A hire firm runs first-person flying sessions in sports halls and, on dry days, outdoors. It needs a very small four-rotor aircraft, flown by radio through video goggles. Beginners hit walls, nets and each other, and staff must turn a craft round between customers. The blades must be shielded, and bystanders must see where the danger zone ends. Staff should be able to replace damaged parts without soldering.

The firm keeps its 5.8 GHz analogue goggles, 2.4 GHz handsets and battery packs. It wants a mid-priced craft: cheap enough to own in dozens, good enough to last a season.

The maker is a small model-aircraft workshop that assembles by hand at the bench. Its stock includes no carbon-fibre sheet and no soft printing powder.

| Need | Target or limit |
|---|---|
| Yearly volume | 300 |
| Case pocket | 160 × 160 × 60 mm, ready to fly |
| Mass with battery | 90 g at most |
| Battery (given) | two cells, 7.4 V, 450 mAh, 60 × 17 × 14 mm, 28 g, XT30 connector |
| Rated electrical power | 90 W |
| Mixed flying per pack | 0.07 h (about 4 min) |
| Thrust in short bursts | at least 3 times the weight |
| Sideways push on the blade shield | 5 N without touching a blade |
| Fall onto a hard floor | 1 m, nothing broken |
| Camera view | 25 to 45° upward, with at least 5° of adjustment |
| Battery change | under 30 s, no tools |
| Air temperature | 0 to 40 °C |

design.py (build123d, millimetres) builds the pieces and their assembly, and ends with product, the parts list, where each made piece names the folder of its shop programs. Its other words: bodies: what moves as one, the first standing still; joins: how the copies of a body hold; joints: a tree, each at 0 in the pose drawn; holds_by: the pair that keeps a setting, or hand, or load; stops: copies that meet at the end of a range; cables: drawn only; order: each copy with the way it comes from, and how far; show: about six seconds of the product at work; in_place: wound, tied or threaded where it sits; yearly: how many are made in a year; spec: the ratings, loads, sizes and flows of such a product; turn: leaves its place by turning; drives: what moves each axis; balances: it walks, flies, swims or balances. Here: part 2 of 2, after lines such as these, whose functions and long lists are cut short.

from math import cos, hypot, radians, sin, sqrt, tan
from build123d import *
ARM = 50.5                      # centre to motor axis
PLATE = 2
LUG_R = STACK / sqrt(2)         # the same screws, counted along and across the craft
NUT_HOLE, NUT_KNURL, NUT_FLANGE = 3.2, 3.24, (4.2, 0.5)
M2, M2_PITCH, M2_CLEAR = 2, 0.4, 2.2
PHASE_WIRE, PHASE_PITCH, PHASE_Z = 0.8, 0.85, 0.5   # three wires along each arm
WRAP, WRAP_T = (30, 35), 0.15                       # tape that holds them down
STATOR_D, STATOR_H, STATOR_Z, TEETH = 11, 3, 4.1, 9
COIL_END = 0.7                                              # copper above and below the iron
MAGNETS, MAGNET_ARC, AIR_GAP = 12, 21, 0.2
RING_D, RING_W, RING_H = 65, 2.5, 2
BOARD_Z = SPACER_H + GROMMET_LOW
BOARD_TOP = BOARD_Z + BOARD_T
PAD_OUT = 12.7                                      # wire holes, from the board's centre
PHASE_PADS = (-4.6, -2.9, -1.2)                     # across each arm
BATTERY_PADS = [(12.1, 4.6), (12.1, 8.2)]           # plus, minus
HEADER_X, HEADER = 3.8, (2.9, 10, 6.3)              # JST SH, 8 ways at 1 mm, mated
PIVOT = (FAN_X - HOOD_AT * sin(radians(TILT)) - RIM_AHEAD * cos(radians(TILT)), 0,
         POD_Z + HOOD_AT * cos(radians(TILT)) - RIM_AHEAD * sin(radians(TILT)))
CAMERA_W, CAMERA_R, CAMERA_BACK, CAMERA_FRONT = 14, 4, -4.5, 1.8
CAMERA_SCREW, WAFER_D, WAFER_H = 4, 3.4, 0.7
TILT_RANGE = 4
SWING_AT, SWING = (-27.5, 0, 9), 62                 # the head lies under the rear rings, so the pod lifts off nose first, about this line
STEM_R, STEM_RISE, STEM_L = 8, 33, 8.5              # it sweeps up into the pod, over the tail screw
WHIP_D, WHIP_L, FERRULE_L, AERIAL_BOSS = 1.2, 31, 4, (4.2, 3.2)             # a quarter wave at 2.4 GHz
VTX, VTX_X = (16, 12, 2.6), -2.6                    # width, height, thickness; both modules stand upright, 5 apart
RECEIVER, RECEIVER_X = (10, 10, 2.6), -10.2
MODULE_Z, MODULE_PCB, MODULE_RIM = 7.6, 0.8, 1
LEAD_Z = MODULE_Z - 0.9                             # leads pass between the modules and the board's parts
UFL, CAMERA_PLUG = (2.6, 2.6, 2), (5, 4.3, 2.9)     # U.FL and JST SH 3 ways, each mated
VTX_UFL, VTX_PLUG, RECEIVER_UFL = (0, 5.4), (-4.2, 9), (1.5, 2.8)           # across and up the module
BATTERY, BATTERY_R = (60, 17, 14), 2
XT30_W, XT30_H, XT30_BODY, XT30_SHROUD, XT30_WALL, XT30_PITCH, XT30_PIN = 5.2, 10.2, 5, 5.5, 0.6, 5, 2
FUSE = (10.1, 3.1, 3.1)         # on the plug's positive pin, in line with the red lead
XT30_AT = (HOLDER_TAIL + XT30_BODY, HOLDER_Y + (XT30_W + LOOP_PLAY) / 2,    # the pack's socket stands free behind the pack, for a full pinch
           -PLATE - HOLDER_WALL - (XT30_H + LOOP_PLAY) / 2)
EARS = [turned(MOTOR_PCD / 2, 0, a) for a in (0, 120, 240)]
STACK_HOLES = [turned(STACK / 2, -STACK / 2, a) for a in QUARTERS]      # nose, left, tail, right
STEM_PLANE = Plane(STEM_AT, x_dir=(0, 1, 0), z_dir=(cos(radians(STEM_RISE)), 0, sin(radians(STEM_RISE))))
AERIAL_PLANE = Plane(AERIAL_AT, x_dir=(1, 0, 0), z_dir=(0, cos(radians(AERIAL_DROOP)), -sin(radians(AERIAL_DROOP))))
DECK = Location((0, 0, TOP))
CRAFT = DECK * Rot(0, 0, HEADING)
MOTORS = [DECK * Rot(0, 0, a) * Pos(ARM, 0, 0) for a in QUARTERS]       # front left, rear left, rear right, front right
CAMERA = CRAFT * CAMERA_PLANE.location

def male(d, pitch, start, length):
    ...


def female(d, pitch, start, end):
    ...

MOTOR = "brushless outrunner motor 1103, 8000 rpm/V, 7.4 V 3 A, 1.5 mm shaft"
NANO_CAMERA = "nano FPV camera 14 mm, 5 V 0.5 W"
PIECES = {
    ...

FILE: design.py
    "Shaft washer": {"bought": MOTOR, "material": "brass C260", "finish": "brass", "grams": 0.006},
    "Shaft clip": {"bought": MOTOR, "material": "spring steel", "finish": "blackened steel", "grams": 0.01},
    "Propeller CW": {"bought": "push-on propeller 2.2 x 1.6 inch, two blades, 1.5 mm bore, clockwise", "material": "PC", "finish": "clear", "grams": 0.3},
    "Propeller CCW": {"bought": "push-on propeller 2.2 x 1.6 inch, two blades, 1.5 mm bore, anticlockwise", "material": "PC", "finish": "clear", "grams": 0.3},
    # all screws have a nylon locking patch, since liquid locker would craze the guards; the motor screws take 0.03 N m, the stack's 0.1
    "Motor screw": {"bought": "ISO7045 M1.6x6", "finish": "blackened steel"},
    "Stack screw": {"bought": "ISO7045 M2x12", "finish": "stainless steel"},
    "Tail screw": {"bought": "ISO7045 M2x10", "finish": "stainless steel"},
    "Pod insert": {"bought": "INSERT M2x2", "finish": "brass"},
    "Holder screw": {"bought": "ISO10642 M2x4", "finish": "blackened steel"},
    "Press nut": {"bought": "knurled press nut M2 for 2 mm carbon plate", "material": "mild steel S235", "finish": "blackened steel", "grams": 0.1,
                  "threads": [female(M2, M2_PITCH, (0, 0, -PLATE), (0, 0, NUT_FLANGE[1]))]},
    "Wire wrap": {"bought": "cloth harness tape 5 mm", "material": "fabric", "finish": "#262628 plastic", "grams": 0.02},
    "Camera screw": {"bought": "wafer head screw M2x4", "finish": "stainless steel", "grams": 0.12, "threads": male(M2, M2_PITCH, 0, CAMERA_SCREW)},
    "Grommet": {"bought": "damping grommet for a 3.6 mm hole in a 1 mm board", "material": "silicone", "finish": "black rubber", "grams": 0.05},
    # header and mated plug are one piece here, and only the header is soldered
    "Harness plug": {"bought": "JST SH header BM08B-SRSS-TB with its keyed plug", "finish": "#e8e2d0 plastic", "grams": 0.25},
    "USB socket": {"bought": "USB Micro-B socket Molex 47346-0001", "finish": "nickel", "grams": 0.2},
    "Camera": {"bought": NANO_CAMERA, "finish": "black plastic", "grams": 2,
               "threads": [female(M2, M2_PITCH, (side * CAMERA_W / 2, 0, 0), (side * (CAMERA_W / 2 - CAMERA_SCREW), 0, 0)) for side in (1, -1)]},
    "Camera lens": {"bought": NANO_CAMERA, "material": "glass", "finish": "#08080c plastic", "grams": 0.2},
    "Antenna": {"bought": "5.8 GHz circular-polarised antenna with U.FL lead", "finish": "#262628 plastic", "grams": 1.4},
    # until the craft is armed the transmitter idles in pit mode, at about half its power
    "Video transmitter": {"bought": "5.8 GHz video transmitter module 25 mW with screen overlay, 5 V 0.7 W", "finish": "#20304a plastic", "grams": 1.2},
    "Receiver": {"bought": "2.4 GHz receiver module with U.FL socket, 5 V 0.3 W", "finish": "#1c4a2c plastic", "grams": 0.5},
    "Receiver aerial": {"bought": "2.4 GHz whip aerial with U.FL lead", "finish": "#a0a0a2 plastic", "grams": 0.2},
    "Battery pad": {"bought": "self-adhesive silicone grip pad 30 x 10 x 1.5", "material": "silicone", "finish": "#a0a0a2 rubber", "grams": 0.5},
    "Battery strap": {"bought": "hook-and-loop battery strap 10 x 100", "material": "fabric", "finish": "#8c8c8e plastic", "grams": 0.4},
    "Battery": {"bought": "LiPo battery pack 2S 7.4 V 450 mAh 75C", "finish": "#b4b4b8 plastic", "grams": 28},
    "XT30 plug": {"bought": "XT30U-M plug 15 A", "finish": "#e8b818 plastic", "grams": 0.7},
    # a shrink sleeve covers the fuse and both its soldered ends
    "Fuse": {"bought": "ceramic surface-mount fuse 20 A, 10.1 x 3.1 x 3.1 mm", "finish": "black plastic", "grams": 0.3},
    "XT30 socket": {"bought": "XT30U-F socket 15 A", "finish": "#e8b818 plastic", "grams": 0.8},
}

ROTORS = ["front left rotor", "rear left rotor", "rear right rotor", "front right rotor"]
SPIN = [-1, 1, -1, 1]           # clockwise is negative
UP, DOWN, AHEAD, BACK, LEFT, RIGHT = [0, 0, 1], [0, 0, -1], [1, 0, 0], [-1, 0, 0], [0, 1, 0], [0, -1, 0]


def at(place, *point):
    return [round(v, 3) for v in (place * Pos(*point)).position]


def way(place, *direction):
    return [round(v, 5) for v in (place * Pos(*direction)).position - place.position]


def copies(name, motor, each=1):
    return [f"{name}-{motor * each + k + 1}" for k in range(each)]


def every(name, count):
    return [f"{name}-{k + 1}" for k in range(count)]


def propeller_of(m):
    return f"Propeller {'CW' if SPIN[m] < 0 else 'CCW'}-{m // 2 + 1}"


def rotor_copies(m):
    return [propeller_of(m)] + [c for name, each in (("Bell", 1), ("Flux ring", 1), ("Rotor magnet", MAGNETS), ("Motor shaft", 1), ("Shaft washer", 2),
                                                     ("Shaft clip", 1), ("Bearing inner ring", 2)) for c in copies(name, m, each)]


def motor_copies(m):
    return [c for name, each in (("Motor base", 1), ("Bearing outer ring", 2), ("Stator core", 1), ("Stator winding", 1)) for c in copies(name, m, each)] + rotor_copies(m)[1:]


def put(what, side=None, travel=15):
    return {"put": [what] if isinstance(what, str) else what, **({"from": side, "travel": travel} if side else {})}


def arm_steps(m):
    """The guard slides in over the arm's tip, the motor comes down through its ring, and three screws take both."""
    n = m + 1
    return [{"group": f"guard {n}", "steps": [put(f"Guard spider-{n}"), put(f"Tip ring-{n}", UP)]},
            {"put": [f"@guard {n}"], "path": [[0, 0, -3], way(MOTORS[m], 45, 0, 0)]},
            put(motor_copies(m), UP, 20), put(copies("Motor screw", m, len(EARS)), DOWN)]


def cable(d, colour, place, *points):
    """points: (x, y, z, direction) in the place's own axes."""
    return {"d": d, "finish": f"{colour} rubber", "through": [["airframe", at(place, *p[:3]), way(place, *p[3])] for p in points]}


def phase_wire(m, k):
    v = (k - 1) * PHASE_PITCH
    return cable(PHASE_WIRE, "black", MOTORS[m], (-4.1, v, STATOR_Z - COIL_END, (-0.3, 0, -1)), (-8, v, PHASE_Z, (-1, 0, 0)),
                 (WRAP[0] - 3 - ARM, v, PHASE_Z, (-1, 0, 0)), (PAD_OUT + 4 - ARM, PHASE_PADS[k] * 0.8, PHASE_Z + 0.5, (-1, -0.25, 0.1)),
                 (PAD_OUT - ARM, PHASE_PADS[k], BOARD_Z, (-0.2, 0, 1)))


def battery_wires(k):
    """From the plug to the board, the red one by way of the fuse, and from the pack to its socket."""
    colour, z, (x, y) = ("red", "black")[k], XT30_AT[2] + XT30_PITCH * (0.5 - k), BATTERY_PADS[k]
    tail, lead = XT30_AT[0] - 2 * XT30_BODY - XT30_SHROUD, cable(1.6, colour, DECK, (x + 3.2, y + 1.2 - 0.6 * k, -2, (-0.1, 0, 1)), (x, y, BOARD_Z, (-0.9, -0.2, 1)))
    lead["through"][:0] = cable(1.6, colour, CRAFT, (XT30_AT[0] + FUSE[0] * (1 - k), XT30_AT[1], z, AHEAD), (-2 - 2 * k, XT30_AT[1] + 1.5 + 3.5 * k, z - 2.5 + 4 * k, (1, 0.1, 0)))["through"]
    return [lead, cable(1.6, colour, CRAFT, (-BATTERY[0] / 2, 1.5, z - 2, BACK), (tail, 1.5, z - 1.5, BACK), (tail - 5.7, 7.2, z - 0.5, LEFT), (tail, XT30_AT[1], z, AHEAD))]


def harness_wire(k, side):
    """About 40 mm long, so that it is soldered to its module on the bench and plugged in with the pod swung up. Its slack lies in the nose.
    k counts outward from the plug's middle. Pin 1 lies at its left end, and each half runs red, black, green, yellow from left to right."""
    pin = 4 - k if side > 0 else 5 + k
    x, width = (VTX_X, VTX[0]) if side > 0 else (RECEIVER_X, RECEIVER[0])
    y, z, plug, bend, nose = side * (0.5 + k), LEAD_Z + 0.55 * k, BOARD_TOP + HEADER[2], 1.6, 11.5
    flank, under, pad = side * (HEADER[1] / 2 + 1.4 + 0.1 * k), *[side * (w / 2 - 1.7 - 0.6 * k) for w in (VTX[0], width)]
    return cable(0.5, ("red", "black", "green", "yellow")[(pin - 1) % 4], CRAFT, (HEADER_X, y, plug, UP), (HEADER_X + bend, y, plug + bend, AHEAD), (HEADER_X + 2 * bend, y, plug, DOWN),
                 (nose, y, z, AHEAD), (nose + abs(flank - y) / 2, (y + flank) / 2, z, (0, side, 0)), (nose, flank, z, BACK), (HEADER_X, flank, z, BACK),
                 *[(VTX_X, under, LEAD_Z, BACK)] * (side < 0), (x, pad, LEAD_Z, BACK), (x - bend, pad, LEAD_Z + bend, UP), (x, pad, LEAD_Z + 2 * bend, AHEAD))


def camera_wire(k):
    """35 mm long: over the transmitter, down behind it in a loop, and up to its keyed plug."""
    x, top, (y, up) = VTX_X - 3.6 + 0.55 * k, MODULE_Z + VTX[1], VTX_PLUG
    wire = cable(0.5, ("red", "black", "yellow")[k], CRAFT, (VTX_X, 3.8 + 0.6 * k, top + 1, BACK), (x, 5.2, top - 2, DOWN), (x, 5.2, top - 6.5, DOWN),
                 (x, 3.4, top - 8.3, RIGHT), (x, 1.6, top - 6.5, UP), (x, 1.6, top - 0.5, UP),
                 (x, -1, top + 2.4, RIGHT), (VTX_X - CAMERA_PLUG[2] / 2, y + k - 1, MODULE_Z + up + CAMERA_PLUG[1] / 2, DOWN))
    wire["through"].insert(0, ["camera", at(CAMERA, 3 + 0.6 * k, 6, CAMERA_BACK), way(CAMERA, 0, 0, -1)])
    return wire


def aerial_leads():
    """Each is long enough to be clicked onto its module outside the pod."""
    video = cable(1.1, "black", CRAFT, (RECEIVER_X + 2, 0, MODULE_Z + RECEIVER[1] + 1.5, AHEAD), (VTX_X - UFL[2] / 2, 0, MODULE_Z + VTX_UFL[1] + UFL[1] / 2, DOWN))
    video["through"][:0] = cable(1.1, "black", CRAFT * STEM_PLANE.location, (0, 0, STEM_L, UP))["through"]
    x, (y, up), bend = VTX_X + VTX[2] + 1.2, RECEIVER_UFL, 2.5
    control = cable(0.8, "grey", CRAFT, (x, y, LEAD_Z + bend, DOWN), (x - bend, y, LEAD_Z, BACK), (RECEIVER_X + 1.2, y, LEAD_Z, BACK),
                    (RECEIVER_X + 1.2 - bend, y, MODULE_Z + up - UFL[1] / 2, UP))
    control["through"][:0] = cable(0.8, "grey", CRAFT * AERIAL_PLANE.location, (0, 0, -FERRULE_L, DOWN))["through"]
    return [video, control]


product = {
    "name": "Toothpick FPV quadcopter",
    "yearly": 300,
    "pieces": PIECES,
    "bodies": {"airframe": ["Frame-1"], "camera": ["Camera-1", "Camera lens-1", *every("Camera screw", 2)],
               **{name: rotor_copies(m) for m, name in enumerate(ROTORS)}},
    "joins": [*[[propeller_of(m), f"Motor shaft-{m + 1}", "press"] for m in range(4)],
              *[[ring, spider, "glue"] for ring, spider in zip(every("Tip ring", 4), every("Guard spider", 4))],
              ["Harness plug-1", "Control board-1", "solder"], ["USB socket-1", "Control board-1", "solder"],
              *[[insert, "Pod-1", "press"] for insert in every("Pod insert", 4)],
              ["Antenna-1", "Pod-1", "glue"], ["Receiver aerial-1", "Pod-1", "glue"],
              ["Video transmitter-1", "Pod-1", "snap"], ["Receiver-1", "Pod-1", "snap"],
              *[[nut, "Frame-1", "press"] for nut in every("Press nut", 4)], *[[wrap, "Frame-1", "tie"] for wrap in every("Wire wrap", 4)],
              ["Battery pad-1", "Battery holder-1", "glue"], ["XT30 plug-1", "Battery holder-1", "glue"],
              ["Fuse-1", "XT30 plug-1", "solder"],
              ["Battery strap-1", "Battery holder-1", "tie"], ["Battery strap-1", "Battery-1", "tie"],
              # the socket is held by its two sprung contacts, and pulls out by hand
              ["XT30 socket-1", "XT30 plug-1", "press"]],
    "joints": [*[{"name": name, "type": "hinge", "on": "airframe", "moves": name, "at": at(MOTORS[m], 0, 0, STATOR_Z), "axis": UP} for m, name in enumerate(ROTORS)],
               {"name": "camera tilt", "type": "hinge", "on": "airframe", "moves": "camera", "at": at(CRAFT, *PIVOT), "axis": way(CRAFT, 0, -1, 0),
                "range": [-TILT_RANGE, TILT_RANGE], "holds_by": ["Camera-1", "Pod-1"]}],
    "stops": [{"joint": "camera tilt", "at": end, "between": ["Camera-1", "Pod-1"]} for end in (-TILT_RANGE, TILT_RANGE)],
    # 8000 rpm/V is 1.19 mN m an ampere. A rotor hovers at 21,000 rpm, lifts 55 g at its rated 3 A, and 70 g at its peak of 4.6 A
    # and 39,000 rpm: the four then give about 3.5 times the craft's weight. Bell and propeller have 0.1e-6 kg m2, so thrust doubles in 0.03 s.
    "drives": [{"joint": name, "by": [f"Stator core-{m + 1}", f"Flux ring-{m + 1}"], "rated": 0.0035, "peak": 0.0055, "speed": 234000} for m, name in enumerate(ROTORS)],
    "balances": True,
    # Rails
    #   VBAT  7.4 V, 12 A rated and 18 A peak: battery, XT30 (15 A, 30 A in bursts), 20 A fuse F1 on its plug, two 20 AWG leads, J1. Pulling the XT30 is the hard stop.
    #         The pack has no cut-off, which would drop the craft: U1 warns, and under 6.4 V or at 85 °C it cuts the throttle back to just above hover.
    #         The pack is charged off the craft.
    #   5 V   1 A: step-down U3 from VBAT through D3, or USB J2 through D1; D3 keeps USB off the motors. Feeds the pod through J3, 0.3 A.
    #   3.3 V 0.5 A: regulator U4 from 5 V. Feeds processor U1, gyro U2 and the speed controllers U11 to U41.
    # Loads
    #   Each motor: a three-phase bridge of six MOSFETs with its own controller, three 28 AWG wires to J11 to J41.
    #               Position comes from back voltage, and braking from the bridge.
    #   Receiver: 5 V, ground and UART2 from J3 pins 5 to 8; coax to its aerial. Its failsafe and arming switch stop the motors.
    #   Video transmitter: 5 V, ground and UART1 from J3 pins 1 to 4; coax to the antenna.
    #               On both modules red is 5 V and black ground; green goes to the module's TX pad and yellow to its RX pad.
    #   Camera: 5 V, ground and video from the transmitter's three-way socket.
    #   USB: both data lines of J2 pass the ESD array U5 on their way to U1.
    "cables": [*[phase_wire(m, k) for m in range(4) for k in range(3)], *battery_wires(0), *battery_wires(1),
               *[harness_wire(k, side) for side in (1, -1) for k in range(4)], *[camera_wire(k) for k in range(3)], *aerial_leads()],
    "order": [
        put("Frame-1"), put(every("Press nut", 4), UP),
        *[step for m in range(4) for step in arm_steps(m)],
        {"group": "holder", "steps": [put("Battery holder-1"), put("XT30 plug-1", way(CRAFT, -1, 0, 0)), put("Fuse-1", way(CRAFT, 1, 0, 0))]},
        put("@holder", DOWN), put(every("Holder screw", 4), DOWN, 20), put("Battery pad-1", DOWN),
        put(every("Spacer", 4), UP, 20),
        {"group": "board", "steps": [put("Control board-1"), put(["Harness plug-1", "USB socket-1"], UP),
                                     *[put(f"Grommet-{k + 1}", way(DECK, x / LUG_R, y / LUG_R, 0), 6) for k, (x, y) in enumerate(STACK_HOLES)]]},
        put("@board", UP),
        {"put": every("Wire wrap", 4), "in_place": "wound"},
        {"group": "pod", "steps": [
            put("Pod-1"), put(every("Pod insert", 4), DOWN),
            {"put": ["Camera-1", "Camera lens-1"], "path": [way(CAMERA, 0, 0, -7), [0, 0, -25]]},
            put("Camera screw-1", way(CRAFT, 0, 1, 0)), put("Camera screw-2", way(CRAFT, 0, -1, 0)),
            put("Antenna-1", way(CRAFT * STEM_PLANE.location, 0, 0, -1)), put("Receiver aerial-1", way(CRAFT * AERIAL_PLANE.location, 0, 0, 1)),
            put("Video transmitter-1", DOWN), put("Receiver-1", DOWN)]},     # each with its leads plugged in and its half of the harness on it
        {"put": ["@pod"], "turn": {"at": at(CRAFT, *SWING_AT), "axis": way(CRAFT, 0, -1, 0), "angle": SWING}, "path": [way(CRAFT, -32, 0, 0), [0, 0, 30]]},
        put([*every("Stack screw", 3), "Tail screw-1"], DOWN, 20),
        *[put(propeller_of(m), UP) for m in range(4)],
        put("Battery-1", DOWN), {"put": ["Battery strap-1"], "in_place": "threaded"},
        put("XT30 socket-1", way(CRAFT, -1, 0, 0)),
    ],
    "show": [{"move": {"camera tilt": -TILT_RANGE}, "seconds": 0.4}, {"move": {"camera tilt": TILT_RANGE}, "seconds": 0.6},
             *[{"move": {name: SPIN[m] * 360 * turns[m] for m, name in enumerate(ROTORS)}, "seconds": seconds, "steady": True}
               for turns, seconds in (((1, 1, 1, 1), 1), ((5, 5, 5, 5), 1.6), ((8, 9, 9, 8), 1.3), ((12, 12, 13, 11), 1.3))]],
    "spec": {"size": [2 * ARM + RING_D, 2 * ARM + RING_D, None], "grams": 81, "volts": 7.4, "watts": 90, "run_hours": 0.07},
}
